Home users who repair gutters, sheet-metal boxes, car trim and shelving need a hand rivet gun: a tool that sets blind rivets from one side of the work by pulling the rivet's stem until it snaps. They have no compressed air, rivet a few dozen at a time and keep the tool in a drawer or a damp garage.

It must take the four common sizes of ISO 15977 rivet. Everything needed to change size has to stay with the tool, and it must stay shut when put away. Spent stems must leave without the tool being taken apart. Metal dust clogs such tools, so the owner must be able to take out and clean the gripping parts with household items. The last, hardest part of the squeeze must be within one hand's strength.

| Need | Target or limit |
|---|---|
| Rivets | 2.4, 3.2, 4.0 and 4.8 mm |
| Their stems | 1.45, 1.8, 2.2 and 2.7 mm |
| Hand force at mid-grip for a 4.5 kN pull | 400 N at most |
| Overload, two hands on a stubborn stem | 6.5 kN, no lasting bend |
| Useful pull per squeeze, once the stem is gripped | 5.5 mm at least |
| Room for knuckles between grip and work | 35 mm at least |
| Span over both grips at mid-grip, shut | 70 mm at most |
| Length, shut | 270 mm at most |
| Height of the head, rivet face to top | 90 mm at most |
| Mass | 700 g at most |
| Life | 10,000 rivets |
| Volume | 50,000 a year |
| Factory cost | 8 US dollars at most |

## Design

Positions are measured from the point where the nose axis meets the frame's underside: x toward the handles' ends, z up. Unless noted, they hold with the handles latched shut.

**Getting 4.5 kN out of one hand**

1. **The pivot lies between the hand and the jaws.** Squeezing the upper handle down must pull the stem up. A pivot ahead of the nose would push the jaws down, and would need a linkage to reverse that. With the pivot between them, one lever does the job.

2. **The short arm is 12.5 mm.** A 270 mm tool leaves about 180 mm from pivot to mid-grip, the middle of the part behind the finger guard. The force is 4500 × 12.5 / 180 = 313 N, or about 340 N with friction of 0.15 at both pins. A 16 mm arm needs 400 N before friction. A 9 mm arm is lighter to squeeze, but over the same swing it gives 5.6 mm of stroke, too little once gripping is paid for.

3. **The lever swings 36.5°.** It opens 33° from latched and closes 3.5° beyond. The stroke is 12.5 × (sin 23° + sin 13.5°) = 7.8 mm. The price is a wide opening: at 180 mm, 33° adds about 100 mm to the span.

**Two folded channels**

4. **Frame and lever are 2.5 mm S355 pressings.** At 400 N the frame's handle sees about 160 MPa where it is 14 mm deep (400 × 88 / 220 mm³), and the lever about 180 MPa. The 6.5 kN overload takes about 490 N, which raises these to about 200 and 220 MPa. Die-cast aluminium yields near 150 MPa, so it would need a larger section. Forgings would strain the cost limit. At 50,000 a year press dies pay.

5. **The lever runs inside the frame.** It is 18.5 mm wide with 0.4 mm of play each side, which leaves room for two coats of paint. The frame is 24.3 mm wide at the head and narrows to 18.5 mm in its grip.

6. **The nose stands 45 mm below the frame.** This gives about 42 mm between grip and work, and a head 81 mm high. The tube's spigot sits in the floor with a 1 mm shoulder beneath, welded all round, so that the pull passes into the cheeks. The floor's bends begin just inside the shoulder, which stands up to 0.2 mm off the floor at its sides; the weld has to bridge that.

**Gripping four stems without wasting stroke**

7. **Two toothed jaws sit in a coned case.** Pulling the case up wedges them onto the stem, so grip grows with pull. Shut, their teeth stand 1.0 mm apart, under the thinnest stem.

8. **Each nosepiece sets its own jaw opening.** The jaws climb 3.9 mm in the cone for each millimetre that one moves outward, and ride 0.6 mm along the nosepiece's cone, so that millimetre costs 4.5 mm of stroke. If they always opened to 3.4 mm, closing on a 1.45 mm stem would use 4.4 mm of stroke and leave 3.4 mm. So nosepieces with wider bores have longer shanks, and the jaws open 0.3 mm wider than the fitted bore. Gripping then takes 1.2 to 1.6 mm.

9. **The case is a 13 mm tube, 55.3 mm long, with a 1.2 mm wall.** It is 42CrMo4 at 46 HRC. Beside the pin hole about 23 mm² of wall remains: 6500 / 23 = 280 MPa. The pin travels on an arc, so the case rocks by about a degree. The nose tube therefore guides it closely over 12 mm at the front and widens above.

10. **Spent stems fall out of the top when the tool is tipped.** The narrowest point behind the jaws is the 3.7 mm hole through the cross pin.

**A pin that comes out with a nail**

11. **The 8 mm cross pin has no clip.** A flat keys it in the case, so its stem hole stays on the axis, and the flat's end is its stop. The jaw spring presses into a dished recess below and acts as a detent. Curved slots in the cheeks let the pin travel and be pushed out sideways.

12. **A service hole crosses the case 7.5 mm below the pin.** A spent stem of 2.2 mm or less through it holds the spring down while the pin goes in.

13. **The fork's ears have a 10 mm radius about the pin.** That leaves 6 mm of steel above and ahead of the hole. Bearing at overload is 6500 / (2 × 2.5 × 7.85) = 166 MPa.

**Opening, stopping and staying shut**

14. **A torsion spring of 1.8 mm wire opens the handles.** It sits round a pin in the lever, with one leg in each channel.

15. **Each end of travel has a metal stop.** Open, the case meets the nose tube's end wall. Closed, the lever's heel lands on the frame's floor with 400 × 180 / 26 = 2.8 kN.

16. **A wire loop on the lower grip hooks over the upper one.** The handle spring keeps it taut; a light squeeze frees it.

17. **Spares and wrench travel on the tool.** Three nosepieces screw into the frame's floor, where drawn collars lengthen the thread to 4 mm. The wrench sticks in a pocket of the upper grip.

**How each piece is made**

- Frame: collars pierced, drawn and tapped in the blanking die; formed, trimmed, pierced, reamed in line. Holes in the walls come after forming so that they line up.
- Lever: blanked with the fork's notch, formed, trimmed, coined at the heel, pierced, reamed. The bends run out upward at the fork, so the ears stay flat.
- Nose tube: cold extruded C10C, turned, tapped. It is welded to the frame and the two are powder coated.
- Jaw case: extruded as a thick cup over a coned punch, then ironed to length with anneals between; drilled, broached, hardened.
- Jaws: metal injection moulded 16MnCr5, carburised to 60 HRC. The teeth must draw from the mould.
- Pusher, pivot pin and nosepieces: headed, then finished and hardened. The cross pin is cut off, milled and hardened.
- Grips: TPE moulded over smooth cores, so the handles taper inside them.
- Wrench: progressive die. Springs and latch: wire forming.

**Bought parts**

- E-clip DIN 6799, size 5, for the pivot pin.
- Parallel pin ISO 2338, 6 × 18, for the handle spring. The cheeks keep it in.

**Order of assembly**

1. Weld the nose tube into the frame and coat them.
2. Put the handle spring and its pin into the lever.
3. Press the lever down between the cheeks; fit pivot pin and clip.
4. Push on both grips, warm, over the handles' barbs.
5. Load the case with jaws, pusher and spring, and hold the spring down with a stem.
6. Lower the case through the fork, insert the cross pin with its flat up, and draw the stem.
7. Screw in the four nosepieces; fit wrench and latch.

**Check against the brief**

| Target | Verdict |
|---|---|
| Four rivet sizes | Met: bores 1.7, 2.1, 2.6 and 3.1 mm, each 0.25 to 0.4 mm over its stem |
| Hand force | Met by calculation: about 340 N, or 375 N with friction of 0.3 and the handle spring, of 400 N |
| 6.5 kN overload | To be tested; look first at the nosepiece's seat, near 260 MPa on the soft tube; if it dents, widen the seat or harden the tube |
| Useful pull | Not shown: about 6.2 mm with the least favourable nosepiece, or 5.6 mm if the pins' play takes its full 0.6 mm, less about 0.4 mm for each 0.1 mm that the teeth sink in. Measure their bite; under 5.5 mm, the heel and the latch's lug must be cut back for more swing |
| Knuckle room | Met where the fingers lie: about 42 mm behind the finger guard; under the guard itself only 32 mm. Ask the buyer whether the 35 mm counts there; if so, its ribs must lose 4 mm |
| Shut span | Met: about 60 of 70 mm |
| Length | Met: 244 of 270 mm |
| Head height | Met: 81 of 90 mm |
| Mass | Design aim 550 g; the pieces are estimated at about 610 g. Under the 700 g limit, to be weighed |
| Life | To be tested, the handle spring and dry pivots first |
| Damp garage | Open: the jaws are bare, and the case, pins and springs only blackened. They need oil or plating, then a damp-storage test |
| Volume | Met by choice of process: pressing, heading and moulding suit it |
| Cost | Not costed; pressed channels and unbushed pivots serve it. Get quotes before ordering dies |

Weak spots that stay open:

- Fully open, the span over both grips is about 160 mm, so a long pull may need the second hand to start. The buyer must say whether that will do.
- Some steel and stainless stems need the next larger nosepiece, and those over 3.1 mm don't fit at all.
- The pivots run dry with 0.15 mm of play and will wear. Grease them at assembly; if they still gall, they need bushes.
- The stored wrench's end stands about 14 mm out of its pocket, close under the upper grip.
- The handle spring is estimated at 1,330 MPa when shut and 1,390 MPa when squeezed home, close to the 1,400 MPa or so that its wire allows. It needs less preload, and its life needs a test.

design.py (build123d, millimetres) builds the pieces and their assembly, and ends with product, the parts list, where each made piece names the folder of its shop programs. Its other words: bodies: what moves as one, the first standing still; joins: how the copies of a body hold; joints: a tree, each at 0 in the pose drawn; after: joints that move first; holds_by: the pair that keeps a setting, or hand, or load; stops: copies that meet at the end of a range; loops: pins that close a linkage; followers: pushed along until they touch; springs: their two ends; order: each copy with the way it comes from, and how far; show: about six seconds of the product at work; stands: false if it is held, hung or bolted down; slack: loose by nature, but captive; in_place: wound, tied or threaded where it sits; yearly: how many are made in a year; spec: the ratings, loads, sizes and flows of such a product.

FILE: design.py
"""One-hand blind rivet gun, latched shut."""
from math import acos, atan2, cos, degrees, dist, hypot, radians, sin, sqrt, tan

from build123d import *


# Frame; like the lever and the grips, it is measured from where the nose axis meets its underside
sheet, back_edge_r = 2.5, 5.5  # thickness of both channels and outer radius of the lever's
floor_r = 4.5
handle_w, side_play = 18.5, 0.4  # width of the lever and of the frame's handle
frame_w = handle_w + 2 * (side_play + sheet)
taper_from, taper_to, taper_r = 74, 122, 200  # the frame narrows to its handle
frame_front, cheek_h, handle_h = -18.5, 36, 13
frame_end, lever_end = 221, 219
handle_fall = 0.5  # the handle tapers by this angle inside its grip
cheek_lean, cheek_r, chin_r = 14, 9, 4
cheek_fall = [(50, cheek_h), (58, 27.5), (68, 21), (78, 17.5), (88, 15.5), (103, 14), (121, handle_h)]
slot_w, slot_from, slot_to = 11, 12, -25  # degrees above the pivot
spare_x, spare_pitch = 30.5, 26
spares = [(spare_x + i * spare_pitch, 0) for i in range(3)]
collar_h = 1.5  # collars pierced and drawn up for the short threads that store the spares

# Lever and its pins
arm, arm_rise = 12.5, 10  # pivot to cross pin, and its angle when latched
pivot = (arm * cos(radians(arm_rise)), 23.8)
cross = (0, pivot[1] + arm * sin(radians(arm_rise)))
opening, squeeze = 33, 3.5  # swing each way from latched
back_z, back_rise, back_r = 35, 6.8, 150
back_knees, grip_rise, back_fall = (118, 178), 5.3, 2.5  # the lever's run inside its grip
belly = [(64, 22.5), (83, 29.5), (103, 34), (121, 37), (138, 40), (156, 42.5)]
belly_end = (lever_end, belly[-1][1] + (lever_end - belly[-1][0]) * tan(radians(grip_rise)))
chin_z, instep = 13, (49, 20)  # the instep leaves room to draw the wrench
sole_x, heel_r, heel_edge = (34, 45), 4, 1.7  # the heel lands here on the frame's floor, its edges coined to clear the bends
fork_to, fork_r, instep_r, lever_chin_r = 10, 5, 7, 10
ear_r = 10  # the fork's ears are struck about the cross pin, and end flush with the cheeks' tops
lever_front, ear_top = cross[0] - ear_r, cross[1] + ear_r
flare_x, flare, flare_r = 7, 35, 8  # the channel's bends run out upward at the fork, so that the ears stay flat
cross_d, pin_edge = 8, 0.4
pivot_d, pin_play = 6, 0.15
dome_d, dome_h, dome_rim = 11.5, 2.8, 0.8
clip_bore, clip_d, clip_t, clip_gap, clip_groove = 5, 11, 0.7, 4.1, 0.75  # E-clip DIN 6799 size 5
clip_z, pivot_len = frame_w + 0.5, frame_w + 2.8
passage, funnel_d = 3.7, 6  # mandrel hole of the cross pin
recess_d, recess_z, recess_r = 12.6, 2.7, 2  # its spring seat: a detent with a dished rim
key_z = 3.3  # its flat, which keys it in the jaw case and ends in a stop

# Nose tube and nosepieces
tube_d, tube_len, tip_d, tip_len = 18, 39.5, 13.5, 5
spigot_hole, spigot_play, end_wall = 16, 0.1, 11
guide_d, guide_len, mouth_d = 13.5, 12, 14.3
thread_d, thread_pitch, thread_len, relief_d, relief_w = 8, 0.75, 9, 7, 0.8  # M8 x 0.75
hex_af, hex_h, face_d, face_cone, hex_edge = 10, 5.5, 7, 18, 0.4
nose_bores = {"2.4": 1.7, "3.2": 2.1, "4.0": 2.6, "4.8": 3.1}  # for the mandrels of ISO 15977 rivets
spreader_d, spreader, spreader_land = 5.2, 30, 0.25  # cone of nosepiece and pusher that parts the jaws
lead_in = 0.3  # chamfer where a mandrel enters a bore

# Jaw cartridge
case_d, case_bore, case_top, case_edge, case_land, cone = 13, 10.6, 8, 0.8, 1.2, 12
service_d, service_drop = 2.5, 7.5  # a spent mandrel in this hole holds the jaw spring down while the cross pin goes in
jaw_len, jaw_tip_r, jaw_top_r, jaw_proud, jaw_land = 13, 2.3, 4.1, 3, 0.3
jaw_ease, jaw_play = 0.2, 0.15  # a shut jaw stands so far off the cone along its middle, and at its edges
bite, groove_r, tooth_h, tooth_from, tooth_pitch, teeth = 1, 1.5, 0.3, 1.4, 0.8, 13
jaw_front, jaw_rear = (r - jaw_ease - jaw_land for r in (jaw_tip_r, jaw_top_r))  # reach of the slopes at its ends
reserve = 0.3  # the jaws open so much wider than the nosepiece's bore
jaw_open = (max(nose_bores.values()) + reserve - bite) / 2  # each jaw's way outward with the widest one
jaw_rise = (jaw_open - jaw_ease) / tan(radians(cone))  # and up the cone
pusher_d, pusher_bore, neck_d, neck_len, pusher_len, stem_d, stem_len = 10.3, 3.9, 8.4, 3.5, 10, 7.2, 10
pusher_tip = pusher_bore / 2 + lead_in + spreader_land
spring_d, spring_wire, spring_coils, spring_free = 9.6, 1, 11, 34
travel = cross[1] - pivot[1] + arm * sin(radians(opening - arm_rise))
case_rest = 0.1  # the case leans a little when open, and meets the tube's end wall with its edge
case_z = end_wall - tube_len + travel + case_rest  # the case's front when latched
cross_h = cross[1] - case_z
jaw_z = case_z - jaw_proud
pusher_z = jaw_z + jaw_len - (jaw_rear - pusher_tip) * tan(radians(spreader))
spring_z = pusher_z + pusher_len
spring_len = cross[1] - recess_z - spring_z

# Handle spring, of EN 10270-1 DH wire
coil_wire, coil_r, coil_turns, coil_pitch, coil_preload = 1.8, 8, 5, 2, 110
peg, peg_d, peg_len = (24.5, 24.5), 6, 18  # parallel pin ISO 2338
coil_at = (peg[0] + coil_r - (coil_wire + peg_d) / 2, peg[1])
leg_reach, leg_drop = 73, 0.7  # the upper leg lies in the radius of the lever's back
foot_r, foot_curl, toe_len = 4, 60, 4  # each leg slides on a curled foot

# Grips: each row is x, bottom, top, width, bottom radius, top radius
grip_squeeze, crown, draft = 0.3, 0.6, 1.5
barb_x, barb_len, barb_h = (185, 200), 6, 0.4  # on the handles' edges, they bite into the grips' smooth bores
lower_rows = [(122, -3.4, 15.7, 22.8, 6.5, 4.5), (143, -3.2, 15.9, 22.8, 6.5, 4.5), (164, -3, 16.1, 22.6, 6.5, 4.5),
              (185, -2.3, 16.4, 22.4, 6.5, 4.5), (206, -1.9, 16.6, 22.2, 6.5, 4.5), (227, -1.7, 16.7, 22, 6.5, 4.5)]
upper_rows = [(118, 33.8, 53.5, 22.8, 1, 3), (136, 38, 56.5, 22.8, 1, 3.5), (154, 40.8, 58.3, 22.6, 1, 5.5), (172, 41.7, 58.3, 22.4, 1, 6),
              (190, 41.7, 57.4, 22.2, 1, 5.5), (209, 41.5, 56.4, 22.2, 1, 5), (228, 41.2, 55.8, 22.2, 1, 4.5)]
lower_mouth, upper_mouth = (128, 0, -9.5), (122, 35, 8.5)  # x, z, lean
lower_lip, lower_end, lower_end_r = (128.5, -1.5, -45), (226, 5, -4), 4
upper_end, toe_r, end_crown = [(219.5, 38), (225.5, 54), (220, 58.5)], 4, 70
ribs, rib_w, rib_pitch, guard_w, guard_r = 3, 4.3, 7.5, 25, 4
lower_rib, upper_rib = (134.5, -0.5, -27), (128, 43, 9)  # front face of the first rib
lower_guard, upper_guard = [(128, -10.5), (162, -13.5)], [(126, 58), (158, 66.5)]  # crest of the ribs
lower_root, upper_root = [(128, 10, 23.4), (162, 10, 23.4)], [(126, 39, 22.2), (158, 43, 22)]  # x, z and width where they run out
lower_back, upper_back = (159.5, 0, 0), (156.5, 47.5, -25)  # rear face of the last rib
ledge_z, ledge_w = (-0.5, 9.5), 23.1  # square-edged pad from which the lower ribs rise
blend_rows = [(158, -12.5, 9, 19, 7, 1), (163, -6, 9, 19.5, 7, 1), (168, -2.2, 9, 20, 7, 1)]
lug, lug_w = [(208, 14), (217.5, 23), (221.5, 23), (224.5, 14)], 9  # width
pocket_w, pocket_len, pocket_floor = 13.5, 33, 2.1  # width

# Wrench and latch
wrench_t, ring_d, ring_play, shank_w, shank_len = 1.5, 16.5, 0.3, 8, 63  # widths
crank_at, crank_h, crank_angle, crank_r = 9, 2.5, 25, 2.5
wrench_at, wrench_rise, wrench_draw = (107, 29.7), 9.7, 49.5
latch_at, latch_wire, eye_d = (219.5, 19), 1.6, 2
latch_h, latch_w, waist_w, waist_h, knee_h, latch_gap = 38, 26, 14, 11, 19.5, 1
latch_radii, latch_swing = [3.2, 3.2, 3.2, 10.5, 10.5, 3.2, 3.2, 3.2], 100

lift = tube_len + hex_h
latch_place = Location((latch_at[0], 0, latch_at[1]))
wrench_place = Location((wrench_at[0], 0, wrench_at[1]), (0, -wrench_rise, 0))


def polar(centre, radius, angle):
    return (centre[0] + radius * cos(radians(angle)), centre[1] + radius * sin(radians(angle)))


def leaning(line, z):
    """The point at height z on a line given as x, z and lean."""
    return (line[0] + (z - line[1]) * tan(radians(line[2])), z)


def across(line):
    """The plane through such a line, facing the handles' ends."""
    return Plane((line[0], 0, line[1]), x_dir=(0, 1, 0), z_dir=(cos(radians(line[2])), 0, -sin(radians(line[2]))))


def nearest(sketch, *points):
    return [sketch.vertices().sort_by_distance((*p, 0))[0] for p in points]


def turned(profile):
    """A solid of revolution about Z from (radius, z) points."""
    with BuildPart() as body:
        with BuildSketch(Plane.XZ):
            Polygon(*profile, align=None)
        revolve(axis=Axis.Z)
    return body.part


def frame_form(inset=0.0):
    """The solid round which the frame's channel lies, inset from its outside."""
    head, handle = frame_w / 2 - inset, handle_w / 2 - inset
    side = [(frame_front - 12, head), (taper_from, head), (taper_to, handle), (frame_end + 12, handle)]
    plan = side + [(x, -y) for x, y in reversed(side)]
    with BuildPart() as form:
        with BuildSketch(Plane.XY.offset(inset)) as outline:
            Polygon(*reversed(plan), align=None)
            fillet(nearest(outline, *plan[1:3], *plan[5:7]), taper_r)
        extrude(amount=cheek_h + 10 - inset)
        floor = form.edges().group_by(Axis.Z)[0]
        fillet([e for e in floor if abs(e.center().Y) > 1], floor_r - inset)
    return form.part


def barbs(edge, rise, out):
    """Teeth that stand out from the edge through this point, with their ramps toward the handle's end."""
    with BuildSketch() as row:
        with Locations(*[Location((x, edge[1] + (x - edge[0]) * tan(radians(rise))), rise) for x in barb_x]):
            Polygon(*[(0, out * barb_h), (0, -out * barb_h), (2 * barb_len, -out * barb_h)][::out], align=None)
    return row.sketch


def frame_side():
    """The cheek and handle as seen from the side."""
    foot, brow = leaning((frame_front, 0, cheek_lean), 0), leaning((frame_front, 0, cheek_lean), cheek_h)
    tail = (frame_end, handle_h - (frame_end - cheek_fall[-1][0]) * tan(radians(handle_fall)))
    with BuildSketch() as side:
        with BuildLine():
            Polyline(cheek_fall[-1], tail, (frame_end, -1), (taper_from, -1), (taper_from, 0), foot, brow, cheek_fall[0])
            Spline(*cheek_fall, tangents=[(1, -1.1), (1, 0)])
        make_face()
        fillet(nearest(side, brow), cheek_r)
        fillet(nearest(side, foot, cheek_fall[0], tail), chin_r)
    return side.sketch


def cheek_slot():
    with BuildSketch() as slot:
        SlotArc(Edge.make_three_point_arc(*[polar(pivot, -arm, -a) for a in (slot_from, 0, slot_to)]), slot_w)
    return slot.sketch


def make_frame():
    with BuildPart() as frame:
        add(frame_form())
        add(frame_form(sheet), mode=Mode.SUBTRACT)
        with BuildSketch(Plane.XZ):
            add(frame_side())
            add(barbs(cheek_fall[-1], -handle_fall, 1))
            add(cheek_slot(), mode=Mode.SUBTRACT)
            with Locations(pivot):
                Circle(pivot_d / 2, mode=Mode.SUBTRACT)
        extrude(amount=frame_w, both=True, mode=Mode.INTERSECT)
        with BuildSketch(Plane.XY.offset(sheet)):
            with Locations(*spares):
                Circle((thread_d + sheet) / 2)
        extrude(amount=collar_h)
        with BuildSketch():
            Circle(spigot_hole / 2)
            with Locations(*spares):
                Circle(thread_d / 2)
        extrude(amount=2 * sheet, mode=Mode.SUBTRACT)
    return frame.part


def lever_back(x, inset=0.0):
    """The point at x on the lever's back, inset from its outside."""
    first, second = back_knees
    runs = ((min(x, first), back_rise), (min(max(x, first), second) - first, grip_rise), (max(x, second) - second, -back_fall))
    return (x, back_z - inset + sum(run * tan(radians(slope)) for run, slope in runs))


def lever_form(inset=0.0):
    """The solid round which the lever's channel lies, inset from its outside."""
    front, end = lever_front - 12, lever_end + 12
    root = lever_back(flare_x - inset * tan(radians(flare - back_rise) / 2), inset)
    back = [lever_back(x, inset) for x in (end, *reversed(back_knees))]
    with BuildPart() as form:
        with BuildSketch(Plane.XZ) as outline:
            Polygon((front, -6), (end, -6), *back, root, (front, root[1] + (root[0] - front) * tan(radians(flare))), align=None)
            fillet(nearest(outline, *back[1:]), back_r - inset)
            fillet(nearest(outline, root), flare_r + inset)
        extrude(amount=handle_w / 2 - inset, both=True)
        fillet([e for e in form.edges() if e.center().Z > cheek_h / 2 and abs(e.center().Y) > 1 and front + 1 < e.center().X < end - 1], back_edge_r - inset)
    return form.part


def heel():
    """The ends of the sole that stops the lever, lifted off the frame's floor by the last of the squeeze."""
    return [polar(pivot, dist(pivot, (x, sheet)), degrees(atan2(sheet - pivot[1], x - pivot[0])) + squeeze) for x in sole_x]


def lever_side():
    """The lever's wall as seen from the side."""
    chin, brow = (lever_front, chin_z), (lever_front, ear_top)
    with BuildSketch() as side:
        with BuildLine():
            Polyline(belly[-1], belly_end, (lever_end, 70), (flare_x, 70), (flare_x, ear_top), brow, chin, *heel(), instep, belly[0])
            Spline(*belly, tangents=[(1, 0.45), polar((0, 0), 1, grip_rise)])
        make_face()
        fillet(nearest(side, brow), ear_r)
        fillet(nearest(side, instep), instep_r)
        fillet(nearest(side, *heel()), heel_r)
        fillet(nearest(side, chin), lever_chin_r)
    return side.sketch


def make_lever():
    with BuildPart() as lever:
        add(lever_form())
        add(lever_form(sheet), mode=Mode.SUBTRACT)
        with BuildSketch(Plane.XZ):
            add(lever_side())
            add(barbs(belly_end, grip_rise, -1))
            for centre, d in ((pivot, pivot_d), (cross, cross_d), (peg, peg_d)):
                with Locations(centre):
                    Circle(d / 2, mode=Mode.SUBTRACT)
        extrude(amount=handle_w, both=True, mode=Mode.INTERSECT)
        with BuildSketch():  # fork for the jaw case
            with Locations((lever_front, 0)):
                RectangleRounded(2 * (fork_to - lever_front), handle_w - 2 * sheet, fork_r)
        extrude(amount=2 * back_z, mode=Mode.SUBTRACT)
        with BuildSketch(Plane.YZ):
            with Locations((0, heel()[0][1])), GridLocations(handle_w, 0, 2, 1):
                RegularPolygon(heel_edge, 4)
        extrude(amount=instep[0], mode=Mode.SUBTRACT)
    return lever.part


def tube_profile():
    floor, spigot = end_wall - tube_len, (spigot_hole - spigot_play) / 2
    return [(thread_d / 2, -tube_len), (tip_d / 2, -tube_len), (tube_d / 2, tip_len - tube_len), (tube_d / 2, 0), (spigot, 0), (spigot, sheet),
            (mouth_d / 2, sheet), (mouth_d / 2, floor + guide_len + 2), (guide_d / 2, floor + guide_len), (guide_d / 2, floor), (thread_d / 2, floor)]


def make_nose_tube():
    return turned(tube_profile())


def nosepiece_profile(bore):
    """From the face that meets the rivet to the cone that parts the jaws; a wider bore has a longer shank."""
    slope, corner = tan(radians(spreader)), hex_af / sqrt(3)
    spread = (bore + reserve - bite) / 2
    apex = end_wall + case_rest - jaw_proud + jaw_rise * spread / jaw_open + (jaw_front + spread) * slope
    land = bore / 2 + spreader_land
    return [(0, -hex_h), (face_d / 2, -hex_h), (corner, (corner - face_d / 2) * tan(radians(face_cone)) - hex_h), (corner, -hex_edge), (hex_af / 2 - 0.1, 0),
            (thread_d / 2, 0), (thread_d / 2, thread_len - 0.5), (thread_d / 2 - 1, thread_len), (spreader_d / 2, apex - spreader_d / 2 * slope),
            (land, apex - land * slope), (0, apex - land * slope)]


def make_nosepiece(rivet):
    bore = nose_bores[rivet]
    with BuildPart() as nosepiece:
        add(turned(nosepiece_profile(bore)))
        with BuildSketch():
            Circle(hex_af)
            RegularPolygon(hex_af / 2, 6, major_radius=False, mode=Mode.SUBTRACT)
        extrude(amount=-hex_h, mode=Mode.SUBTRACT)
        with BuildSketch():
            Circle(hex_af)
            Circle(relief_d / 2, mode=Mode.SUBTRACT)
        extrude(amount=relief_w, mode=Mode.SUBTRACT)
        with Locations(Location((0, 0, -hex_h), (180, 0, 0))):
            CounterSinkHole(bore / 2, bore / 2 + lead_in, counter_sink_angle=90)
    return nosepiece.part


def case_profile():
    mouth, top = jaw_tip_r + jaw_proud * tan(radians(cone)), cross_h + case_top
    land = mouth + case_land * tan(radians(cone))
    return [(land, 0), (case_d / 2 - case_edge, 0), (case_d / 2, case_edge), (case_d / 2, top), (case_bore / 2, top),
            (case_bore / 2, (case_bore / 2 - mouth) / tan(radians(cone))), (land, case_land)]


def keyed_hole():
    """The case's hole for the cross pin: the pull presses the two flats together."""
    with BuildSketch() as hole:
        Circle(cross_d / 2)
        with Locations((0, key_z + pin_play / 2)):
            Rectangle(cross_d, cross_d, align=(Align.CENTER, Align.MIN), mode=Mode.SUBTRACT)
    return hole.sketch


def make_jaw_case():
    with BuildPart() as case:
        add(turned(case_profile()))
        with BuildSketch(Plane.XZ):
            with Locations((0, cross_h)):
                add(keyed_hole())
        extrude(amount=case_d, both=True, mode=Mode.SUBTRACT)
        with Locations(Plane.YZ * Pos(0, cross_h - service_drop)):
            Cylinder(service_d / 2, 2 * case_d, mode=Mode.SUBTRACT)
    return case.part


def jaw_cone(wider=0.0):
    """The case's cone round the shut jaws, as (radius, z) points."""
    return [(jaw_tip_r + wider, 0), (jaw_top_r + wider, (jaw_top_r - jaw_tip_r) / tan(radians(cone))), (jaw_top_r + wider, jaw_len)]


def jaw_blank():
    """Half a cone, flat on x = 0. Its back fits the case at full opening, so it bears on two flanks and does not burst the case."""
    with BuildPart() as blank:
        with Locations((jaw_ease, 0, 0)):
            add(turned([(0, 0), *jaw_cone(-jaw_play), (0, jaw_len)]).rotate(Axis.Z, 180))
        with Locations((-jaw_open, 0, 0)):
            add(turned([(0, 0), *jaw_cone(jaw_open - jaw_ease), (0, jaw_len)]).rotate(Axis.Z, 180), mode=Mode.INTERSECT)
        split(bisect_by=Plane.YZ)
    return blank.part


def make_jaw():
    slope, root = tan(radians(spreader)), groove_r + tooth_h
    crests = [tooth_from + i * tooth_pitch for i in range(teeth)]
    saw = [p for z in crests for p in ((groove_r, z), (root, z + tooth_h / 3))]
    with BuildPart() as jaw:
        add(jaw_blank())
        with BuildSketch(Plane.XZ):  # slopes for the nosepiece's and the pusher's cones
            Polygon((0, 0), (jaw_front, 0), (0, jaw_front * slope), align=None)
            Polygon((0, jaw_len), (0, jaw_len - jaw_rear * slope), (jaw_rear, jaw_len), align=None)
        extrude(amount=case_d, both=True, mode=Mode.SUBTRACT)
        with Locations((bite / 2 - groove_r, 0, 0)):  # toothed groove
            add(turned([(0, 0), (root, 0), *saw, (root, jaw_len), (0, jaw_len)]), mode=Mode.SUBTRACT)
    return jaw.part


def pusher_profile():
    step, top = (pusher_d - neck_d) / 2, pusher_len + stem_len
    return [(0, 0), (pusher_tip, 0), (neck_d / 2, (neck_d / 2 - pusher_tip) * tan(radians(spreader))), (neck_d / 2, neck_len), (pusher_d / 2, neck_len + step),
            (pusher_d / 2, pusher_len), (stem_d / 2 + 0.2, pusher_len), (stem_d / 2, pusher_len + 0.4), (stem_d / 2, top - 0.5), (stem_d / 2 - 0.5, top), (0, top)]


def make_jaw_pusher():
    with BuildPart() as pusher:
        add(turned(pusher_profile()))
        with Locations(Rot(X=180)):
            CounterSinkHole(pusher_bore / 2, pusher_bore / 2 + lead_in, counter_sink_angle=90)
    return pusher.part


def make_jaw_spring():
    with BuildPart() as spring:
        with BuildSketch():
            Circle(spring_d / 2)
            Circle(spring_d / 2 - spring_wire, mode=Mode.SUBTRACT)
        extrude(amount=spring_len)
    return spring.part


def make_cross_pin():
    with BuildPart() as pin:
        Cylinder((cross_d - pin_play) / 2, frame_w, rotation=(90, 0, 0))
        chamfer(pin.edges().filter_by(GeomType.CIRCLE), pin_edge)
        with Locations((0, -(case_d + pin_play) / 2, key_z)):
            Box(cross_d, frame_w, cross_d, align=(Align.CENTER, Align.MIN, Align.MIN), mode=Mode.SUBTRACT)
        with BuildSketch(Plane.XZ) as recess:
            with Locations((0, -recess_z)):
                Rectangle(recess_d / 2, cross_d, align=(Align.MIN, Align.MAX))
            fillet(nearest(recess, (recess_d / 2, -recess_z)), recess_r)
        revolve(axis=Axis.Z, mode=Mode.SUBTRACT)
        with Locations(Location((0, 0, -recess_z), (180, 0, 0))):
            CounterSinkHole(passage / 2, funnel_d / 2, counter_sink_angle=90)
    return pin.part


def make_pivot_pin():
    r, rise = (pivot_d - pin_play) / 2, dome_h - dome_rim
    with BuildPart() as pin:
        with BuildSketch(Plane.XZ):
            with BuildLine():
                Polyline((0, dome_h), (0, -pivot_len), (r - pin_edge, -pivot_len), (r, pin_edge - pivot_len), (r, 0), (dome_d / 2, 0), (dome_d / 2, dome_rim))
                RadiusArc((0, dome_h), (dome_d / 2, dome_rim), (dome_d**2 / 4 + rise**2) / (2 * rise))
            make_face()
            with Locations((clip_bore / 2, -clip_z)):
                Rectangle(r, clip_groove, align=(Align.MIN, Align.MAX), mode=Mode.SUBTRACT)
        revolve(axis=Axis.Z)
    return pin.part


def make_pivot_ring():
    with BuildPart() as ring:
        with BuildSketch():
            Circle(clip_d / 2)
            Circle(clip_bore / 2, mode=Mode.SUBTRACT)
            Rectangle(clip_d, clip_gap, align=(Align.MIN, Align.CENTER), mode=Mode.SUBTRACT)
        extrude(amount=clip_t)
    return ring.part


def make_spring_pin():
    with BuildPart() as pin:
        Cylinder(peg_d / 2, peg_len, align=(Align.CENTER, Align.CENTER, Align.MIN))
        chamfer(pin.edges().filter_by(GeomType.CIRCLE), pin_edge)
    return pin.part


def spring_legs():
    """The upper and the lower leg, each as tip, both ends of its foot and root, and the angle wound between them."""
    stand = sheet + coil_wire / 2 + foot_r
    legs, leaves = [], []
    for foot, side in ((lever_back(leg_reach, stand + leg_drop), 1), ((leg_reach, stand), -1)):
        leave = degrees(atan2(foot[1] - coil_at[1], foot[0] - coil_at[0]) + side * acos((coil_r - foot_r) / dist(foot, coil_at)))
        toe = polar(foot, foot_r, leave - side * foot_curl)
        legs.append([polar(toe, toe_len, leave - side * (foot_curl + 90)), toe, polar(foot, foot_r, leave), polar(coil_at, coil_r, leave)])
        leaves.append(leave)
    wound = 360 * coil_turns + (leaves[1] - leaves[0]) % 360
    half = wound / 360 * coil_pitch / 2
    upper, lower = [[Vector(x, y, z) for x, z in leg] for leg, y in zip(legs, (half, -half))]
    return upper, lower, wound

def make_handle_spring():
    upper, lower, wound = spring_legs()
    centre = Vector(coil_at[0], upper[0].Y, coil_at[1])
    with BuildPart() as spring:
        with BuildLine() as path:
            for tip, toe, knee, root in (upper, lower):
                Line(tip, toe)
                TangentArc(toe, knee, tangent=toe - tip)
                Line(knee, root)
            add(Plane(centre, x_dir=upper[-1] - centre, z_dir=(0, -1, 0)) * Edge.make_helix(coil_pitch, wound / 360 * coil_pitch, coil_r))
        with BuildSketch(Plane(upper[0], z_dir=upper[1] - upper[0])):
            Circle(coil_wire / 2)
        sweep(path=path.wire())
    return spring.part


def sleeve(rows):
    """A smooth body through rows, crowned above and below so that it leaves the mould sideways."""
    with BuildPart() as body:
        for x, bottom, top, width, bottom_r, top_r in rows:
            w = width / 2
            with BuildSketch(Plane.YZ.offset(x)) as section:
                with BuildLine():
                    under = ThreePointArc((-w, bottom + crown), (0, bottom), (w, bottom + crown))
                    over = ThreePointArc((w, top - crown), (0, top), (-w, top - crown))
                    Line(under @ 1, over @ 0)
                    Line(over @ 1, under @ 0)
                make_face()
                fillet(section.vertices().group_by(Axis.Y)[0], bottom_r)
                fillet(section.vertices().group_by(Axis.Y)[-1], top_r)
        loft()
    return body.part


def guard(rib, back, root, crest):
    """Three leaning ribs that rise out of the grip's sides and keep the hand from sliding forward."""
    out = 1 if crest[0][1] > root[0][1] else -1
    near, far = root[0][1] - 2 * out, crest[1][1] + out
    with BuildPart() as comb:
        for (x, low, root_w), (_, high) in zip(root, crest):
            w = guard_w / 2
            with BuildSketch(Plane.YZ.offset(x)) as section:
                with BuildLine():
                    over = ThreePointArc((w, high - out * crown), (0, high), (-w, high - out * crown))
                    Polyline(over @ 1, (-root_w / 2, low), (root_w / 2, low), over @ 0)
                make_face()
                fillet(nearest(section, (w, high), (-w, high)), guard_r)
        loft()
        with BuildPart(mode=Mode.INTERSECT):
            with BuildSketch(Plane.XZ):
                for i in range(ribs):
                    front = (rib[0] + i * rib_pitch, *rib[1:])
                    rear = (front[0] + rib_w, *rib[1:]) if i < ribs - 1 else back
                    Polygon(*[leaning(front, near), leaning(rear, near), leaning(rear, far), leaning(front, far)][::out], align=None)
            extrude(amount=guard_w / 2 + 0.5, both=True, taper=draft)
    return comb.part


def handle_room(form, side, mouth):
    """The room that a handle takes in its grip, a little tight."""
    with BuildPart() as room:
        add(form(grip_squeeze))
        with BuildSketch(Plane.XZ):
            with Locations((-grip_squeeze, 0)):
                add(side())
        extrude(amount=handle_w, both=True, mode=Mode.INTERSECT)
        split(bisect_by=across(mouth).offset(-1))
    return room.part


def lower_grip_outside():
    with BuildPart() as grip:
        add(sleeve(lower_rows))
        with BuildSketch(Plane.XZ):
            with Locations((lower_rows[0][0], ledge_z[0])):
                Rectangle(lower_back[0] - rib_w - lower_rows[0][0], ledge_z[1] - ledge_z[0], align=Align.MIN)
        extrude(amount=ledge_w / 2, both=True, taper=draft)
        split(bisect_by=across(lower_mouth))
        split(bisect_by=across(lower_lip))
        end = across(lower_end)
        with BuildSketch(Plane(end.origin, x_dir=end.z_dir, z_dir=end.y_dir)):
            with Locations((-end_crown, 0)):
                Circle(end_crown)
        extrude(amount=2 * handle_w, both=True, mode=Mode.INTERSECT)
        fillet(grip.faces().filter_by(GeomType.CYLINDER).sort_by(Axis.X)[-1].edges(), lower_end_r)
        add(guard(lower_rib, lower_back, lower_root, lower_guard))
        add(sleeve(blend_rows))
        with BuildSketch(Plane.XZ) as ear:  # lug for the latch
            Polygon(*reversed(lug), align=None)
            fillet(nearest(ear, *lug[1:3]), 1.5)
        extrude(amount=lug_w / 2, both=True, taper=draft)
        with Locations(Plane.XZ * Pos(*latch_at)):
            Hole(eye_d / 2)
    return grip.part


def make_lower_grip():
    with BuildPart() as grip:
        add(lower_grip_outside())
        add(handle_room(frame_form, frame_side, lower_mouth), mode=Mode.SUBTRACT)
    return grip.part


def upper_grip_outside():
    with BuildPart() as grip:
        add(sleeve(upper_rows))
        with BuildSketch(Plane.XZ) as beyond:
            Polygon(*reversed(upper_end), (frame_end + 20, upper_end[0][1]), (frame_end + 20, upper_end[-1][1]), align=None)
            fillet(nearest(beyond, upper_end[1]), toe_r)
        revolve(axis=Axis((upper_end[1][0] - end_crown, 0, 0), (0, 0, 1)), mode=Mode.SUBTRACT)
        add(guard(upper_rib, upper_back, upper_root, upper_guard))
        start = upper_mouth[0] - wrench_at[0]
        with BuildSketch(Plane.XZ):  # wrench pocket
            with Locations(Location(wrench_at, wrench_rise) * Pos(start - 5, -pocket_floor)):
                Polygon((0, 0), (pocket_len + 5, 0), (pocket_len + 6.5, 6.5), (0, 6.5), align=None)
        extrude(amount=pocket_w / 2, both=True, taper=draft)
        split(bisect_by=across(upper_mouth))
        with Locations(latch_place * Pos(Z=0.1)):  # groove for the latch
            add(latch_loop(latch_wire + 0.2), mode=Mode.SUBTRACT)
    return grip.part


def wrench_room():
    """A slot that narrows toward its far end, where it grips the wrench."""
    start, end = crank_at, upper_mouth[0] - wrench_at[0] + pocket_len + 2
    flare = (end - start) * tan(radians(wrench_rise - grip_rise))
    with BuildPart() as room:
        for x, play, headroom in ((start, grip_squeeze, flare), (end, -grip_squeeze, 0)):
            with BuildSketch(Plane(wrench_place * Pos(x, 0, -wrench_t / 2) * Plane.YZ.location)):
                Rectangle(shank_w + 2 * play, wrench_t - grip_squeeze + headroom, align=(Align.CENTER, Align.MIN))
        loft()
    return room.part


def make_upper_grip():
    with BuildPart() as grip:
        add(upper_grip_outside())
        add(handle_room(lever_form, lever_side, upper_mouth), mode=Mode.SUBTRACT)
        add(wrench_room(), mode=Mode.SUBTRACT)
    return grip.part


def wrench_outline(length=shank_len):
    with BuildSketch() as outline:
        Circle(ring_d / 2)
        Rectangle(length, shank_w, align=(Align.MIN, Align.CENTER))
        fillet(outline.vertices().group_by(Axis.X)[-1], 2)
        fillet(nearest(outline, (ring_d / 2, shank_w / 2), (ring_d / 2, -shank_w / 2)), 2)
    return outline.sketch


def make_wrench():
    knee = (crank_at + crank_h / tan(radians(crank_angle)), 0)
    with BuildPart() as wrench:
        with BuildSketch(Plane.XZ):
            with BuildLine():
                FilletPolyline((-ring_d, -crank_h), (crank_at, -crank_h), knee, (shank_len + 1, 0), radius=crank_r + wrench_t / 2)
            trace(line_width=wrench_t)
        extrude(amount=ring_d, both=True)
        with BuildSketch():
            add(wrench_outline())
            RegularPolygon((hex_af + ring_play) / 2, 6, major_radius=False, rotation=30, mode=Mode.SUBTRACT)
        extrude(amount=2 * crank_h, both=True, mode=Mode.INTERSECT)
    return wrench.part


def latch_corners():
    """The wire's corners as (y, z), from one end in the lug round to the other."""
    leg = [(latch_gap / 2, 0), (waist_w / 2, 0), (waist_w / 2, waist_h), (latch_w / 2, knee_h), (latch_w / 2, latch_h)]
    return leg + [(-y, z) for y, z in reversed(leg)]


def latch_loop(wire):
    with BuildPart() as loop:
        with BuildLine(Plane.YZ) as path:
            FilletPolyline(*latch_corners(), radius=latch_radii)
        with BuildSketch(Plane.XZ.offset(-latch_gap / 2)):
            Circle(wire / 2)
        sweep(path=path.wire())
    return loop.part


def make_latch():
    return latch_loop(latch_wire)


def place(x, z, y=0.0, turn=(0, 0, 0)):
    return Location((x, y, z + lift), turn)


def at(x, z, y=0.0):
    return [x, y, z + lift]


if __name__ == "__main__":
    jaw = make_jaw()
    assembly = Compound(children=[
        place(0, 0) * make_frame(),  # Frame-1
        place(0, 0) * make_nose_tube(),  # Nose tube-1
        place(0, 0) * make_lever(),  # Lever-1
        place(*pivot, -frame_w / 2, (90, 0, 0)) * make_pivot_pin(),  # Pivot pin-1
        place(*pivot, clip_z + clip_t - frame_w / 2, (90, 0, 0)) * make_pivot_ring(),  # Pivot ring-1
        place(*peg, peg_len / 2, (90, 0, 0)) * make_spring_pin(),  # Spring pin-1
        place(0, 0) * make_handle_spring(),  # Handle spring-1
        place(*cross) * make_cross_pin(),  # Cross pin-1
        place(0, case_z) * make_jaw_case(),  # Jaw case-1
        place(0, jaw_z, turn=(0, 0, 90)) * jaw,  # Jaw-1
        place(0, jaw_z, turn=(0, 0, -90)) * jaw,  # Jaw-2
        place(0, pusher_z) * make_jaw_pusher(),  # Jaw pusher-1
        place(0, spring_z) * make_jaw_spring(),  # Jaw spring-1
        place(0, -tube_len, turn=(0, 0, 50)) * make_nosepiece("3.2"),  # Nosepiece 3.2-1
        place(*spares[0], turn=(0, 0, 10)) * make_nosepiece("2.4"),  # Nosepiece 2.4-1
        place(*spares[1], turn=(0, 0, 35)) * make_nosepiece("4.0"),  # Nosepiece 4.0-1
        place(*spares[2], turn=(0, 0, 40)) * make_nosepiece("4.8"),  # Nosepiece 4.8-1
        place(0, 0) * make_lower_grip(),  # Lower grip-1
        place(0, 0) * make_upper_grip(),  # Upper grip-1
        place(0, 0) * wrench_place * make_wrench(),  # Wrench-1
        place(0, 0) * latch_place * make_latch(),  # Latch-1
    ])

upper_tip, lower_tip = (leg[0] for leg in spring_legs()[:2])

product = {
    "name": "Hand rivet gun",
    "yearly": 50000,
    "pieces": {
        # Frame and lever are of the cold-forming grade S355MC
        "Frame": {"folder": "frame", "material": "structural steel S355", "finish": "#1e402a paint"},
        "Nose tube": {"folder": "nose_tube", "material": "cold-heading steel C10C", "finish": "#1e402a paint",
                      "threads": [{"male": False, "d": thread_d, "pitch": thread_pitch, "from": [0, 0, -tube_len], "to": [0, 0, end_wall - tube_len]}]},
        "Lever": {"folder": "lever", "material": "structural steel S355", "finish": "#1e402a paint"},
        "Pivot pin": {"folder": "pivot_pin", "material": "bolt steel 23MnB4", "finish": "blackened steel"},
        "Pivot ring": {"bought": "DIN6799 5"},
        "Spring pin": {"bought": "ISO2338 6x18"},
        "Handle spring": {"folder": "handle_spring", "material": "spring steel", "finish": "blackened steel"},
        "Cross pin": {"folder": "cross_pin", "material": "alloy steel 42CrMo4", "finish": "blackened steel"},
        "Jaw case": {"folder": "jaw_case", "material": "alloy steel 42CrMo4", "finish": "blackened steel"},
        "Jaw": {"folder": "jaw", "material": "case-hardening steel 16MnCr5", "finish": "steel"},
        "Jaw pusher": {"folder": "jaw_pusher", "material": "cold-heading steel C10C", "finish": "blackened steel"},
        "Jaw spring": {"folder": "jaw_spring", "material": "spring steel", "finish": "blackened steel"},
        **{f"Nosepiece {rivet}": {"folder": "nosepiece_" + rivet.replace(".", "_"), "material": "cold-heading steel C10C", "finish": "nickel",
                                  "threads": [{"male": True, "d": thread_d, "pitch": thread_pitch, "from": [0, 0, 0], "to": [0, 0, thread_len]}]} for rivet in nose_bores},
        "Lower grip": {"folder": "lower_grip", "material": "TPE", "finish": "#2a2a2d plastic"},
        "Upper grip": {"folder": "upper_grip", "material": "TPE", "finish": "#2a2a2d plastic"},
        "Wrench": {"folder": "wrench", "material": "steel C45", "finish": "zinc steel"},
        "Latch": {"folder": "latch", "material": "spring steel", "finish": "zinc steel"},
    },
    "bodies": {
        "frame": ["Frame-1"],
        "lever": ["Lever-1", "Upper grip-1", "Wrench-1", "Spring pin-1", "Handle spring-1"],
        "case": ["Jaw case-1", "Cross pin-1", "Jaw spring-1"],  # the pin's flat keys it in the case, and the spring in its recess keeps it against its stop
        "far jaw": ["Jaw-1"],
        "near jaw": ["Jaw-2"],
        "pusher": ["Jaw pusher-1"],
        "latch": ["Latch-1"],
    },
    "joins": [
        ["Nose tube-1", "Frame-1", "weld"],  # laser weld all round the spigot and through the floor; it carries the pull
        ["Lower grip-1", "Frame-1", "press"],  # both grips are pushed on warm, over the barbs
        ["Upper grip-1", "Lever-1", "press"],
        ["Wrench-1", "Upper grip-1", "press"],  # it only sticks in its soft pocket, and is drawn out by hand
    ],
    "joints": [
        {"name": "lever", "type": "hinge", "on": "frame", "moves": "lever", "at": at(*pivot), "axis": [0, -1, 0], "range": [-squeeze, opening],
         "after": {"latch": latch_swing}, "holds_by": ["Latch-1", "Upper grip-1"]},
        {"name": "case", "type": "turn-slide", "on": "frame", "moves": "case", "at": at(0, case_z + guide_len / 4), "axis": [0, 0, 1], "about": [0, 1, 0]},
        # The jaws lie loose in the cone and may turn in it; with a rivet in, its mandrel stops them before they shut
        {"name": "far jaw", "type": "slide", "on": "case", "moves": "far jaw", "at": at(0, jaw_z), "axis": [0, jaw_open, jaw_rise], "range": [0, hypot(jaw_open, jaw_rise)]},
        {"name": "near jaw", "type": "slide", "on": "case", "moves": "near jaw", "at": at(0, jaw_z), "axis": [0, -jaw_open, jaw_rise], "range": [0, hypot(jaw_open, jaw_rise)]},
        {"name": "pusher", "type": "slide", "on": "case", "moves": "pusher", "at": at(0, pusher_z), "axis": [0, 0, 1], "range": [0, jaw_rise - jaw_open * tan(radians(spreader))]},
        {"name": "latch", "type": "hinge", "on": "frame", "moves": "latch", "at": at(*latch_at), "axis": [0, 1, 0], "after": {"lever": -0.5}, "slack": True},
    ],
    "stops": [
        {"joint": "lever", "at": opening, "between": ["Jaw case-1", "Nose tube-1"]},
        {"joint": "lever", "at": -squeeze, "between": ["Lever-1", "Frame-1"]},
    ],
    "loops": [{"between": ["lever", "case"], "at": at(*cross), "axis": [0, 1, 0]}],
    "followers": [
        {"joint": "far jaw", "between": ["Jaw-1", "Nosepiece 3.2-1"], "toward": -1},
        {"joint": "near jaw", "between": ["Jaw-2", "Nosepiece 3.2-1"], "toward": -1},
        {"joint": "pusher", "between": ["Jaw pusher-1", "Jaw-1"], "toward": -1},
    ],
    "springs": [
        {"copy": "Jaw spring-1", "from": ["pusher", at(0, spring_z)], "to": ["case", at(0, spring_z + spring_len)]},
        {"copy": "Handle spring-1", "from": ["lever", at(upper_tip.X, upper_tip.Z, upper_tip.Y)], "to": ["frame", at(lower_tip.X, lower_tip.Z, lower_tip.Y)]},
    ],
    "order": [
        {"put": ["Frame-1"]},
        {"put": ["Nose tube-1"], "from": [0, 0, -1], "travel": 10},
        {"group": "lever", "steps": [
            {"put": ["Lever-1"]},
            {"put": ["Handle spring-1"], "from": [0, 0, -1], "travel": 45},
            {"put": ["Spring pin-1"], "from": [0, -1, 0], "travel": 25}]},
        {"put": ["@lever"], "from": [0, 0, 1], "travel": 45},  # the spring's lower leg is held back meanwhile
        {"put": ["Pivot pin-1"], "from": [0, -1, 0], "travel": 30},
        {"put": ["Pivot ring-1"], "from": [-1, 0, 0], "travel": 12},
        {"put": ["Lower grip-1"], "from": [1, 0, 0], "travel": 100},
        {"put": ["Upper grip-1"], "from": [cos(radians(grip_rise)), 0, sin(radians(grip_rise))], "travel": 105},
        {"group": "cartridge", "steps": [
            {"put": ["Jaw case-1"]},
            {"put": ["Jaw-1"], "from": [0, 0, 1], "travel": 65},
            {"put": ["Jaw-2"], "from": [0, 0, 1], "travel": 65},
            {"put": ["Jaw pusher-1"], "from": [0, 0, 1], "travel": 55},
            {"put": ["Jaw spring-1"], "from": [0, 0, 1], "travel": 45}]},
        {"put": ["@cartridge"], "from": [0, 0, 1], "travel": 70},
        {"put": ["Cross pin-1"], "from": [0, -1, 0], "travel": 30},  # flat up, to its stop; a mandrel through the service hole holds the jaw spring down meanwhile
        {"put": [f"Nosepiece {rivet}-1" for rivet in nose_bores], "from": [0, 0, -1], "travel": 20},
        {"put": ["Wrench-1"], "path": [[-wrench_draw * cos(radians(wrench_rise)), 0, -wrench_draw * sin(radians(wrench_rise))], [0, 0, -3.5], [45, 0, 4], [0, -30, 0]]},
        {"put": ["Latch-1"], "in_place": "opened"},  # its ends are sprung apart and snap into the lug
    ],
    "show": [
        {"move": {"lever": -1}, "seconds": 0.4},
        {"move": {"latch": latch_swing}, "seconds": 0.7},
        {"move": {"lever": opening}, "seconds": 1},
        {"move": {"lever": -squeeze}, "seconds": 1.2},
        {"move": {"lever": opening}, "seconds": 0.8},
        {"move": {"lever": -1}, "seconds": 1},
        {"move": {"latch": 0}, "seconds": 0.6},
        {"move": {"lever": 0}, "seconds": 0.3},
    ],
    "stands": False,
    "spec": {
        "size": [245, None, None],
        "grams": 550,
        "work": [{"drive": "lever", "by": "hand", "out": "case.slide", "travel": 7, "newtons": 4500}],
        "loads": [{"joint": "lever", "newtons": 400}, {"on": "Jaw case-1", "newtons": 6500, "way": [0, 0, -1]}, {"on": "Nosepiece 3.2-1", "newtons": 6500, "way": [0, 0, 1]}],
    },
}
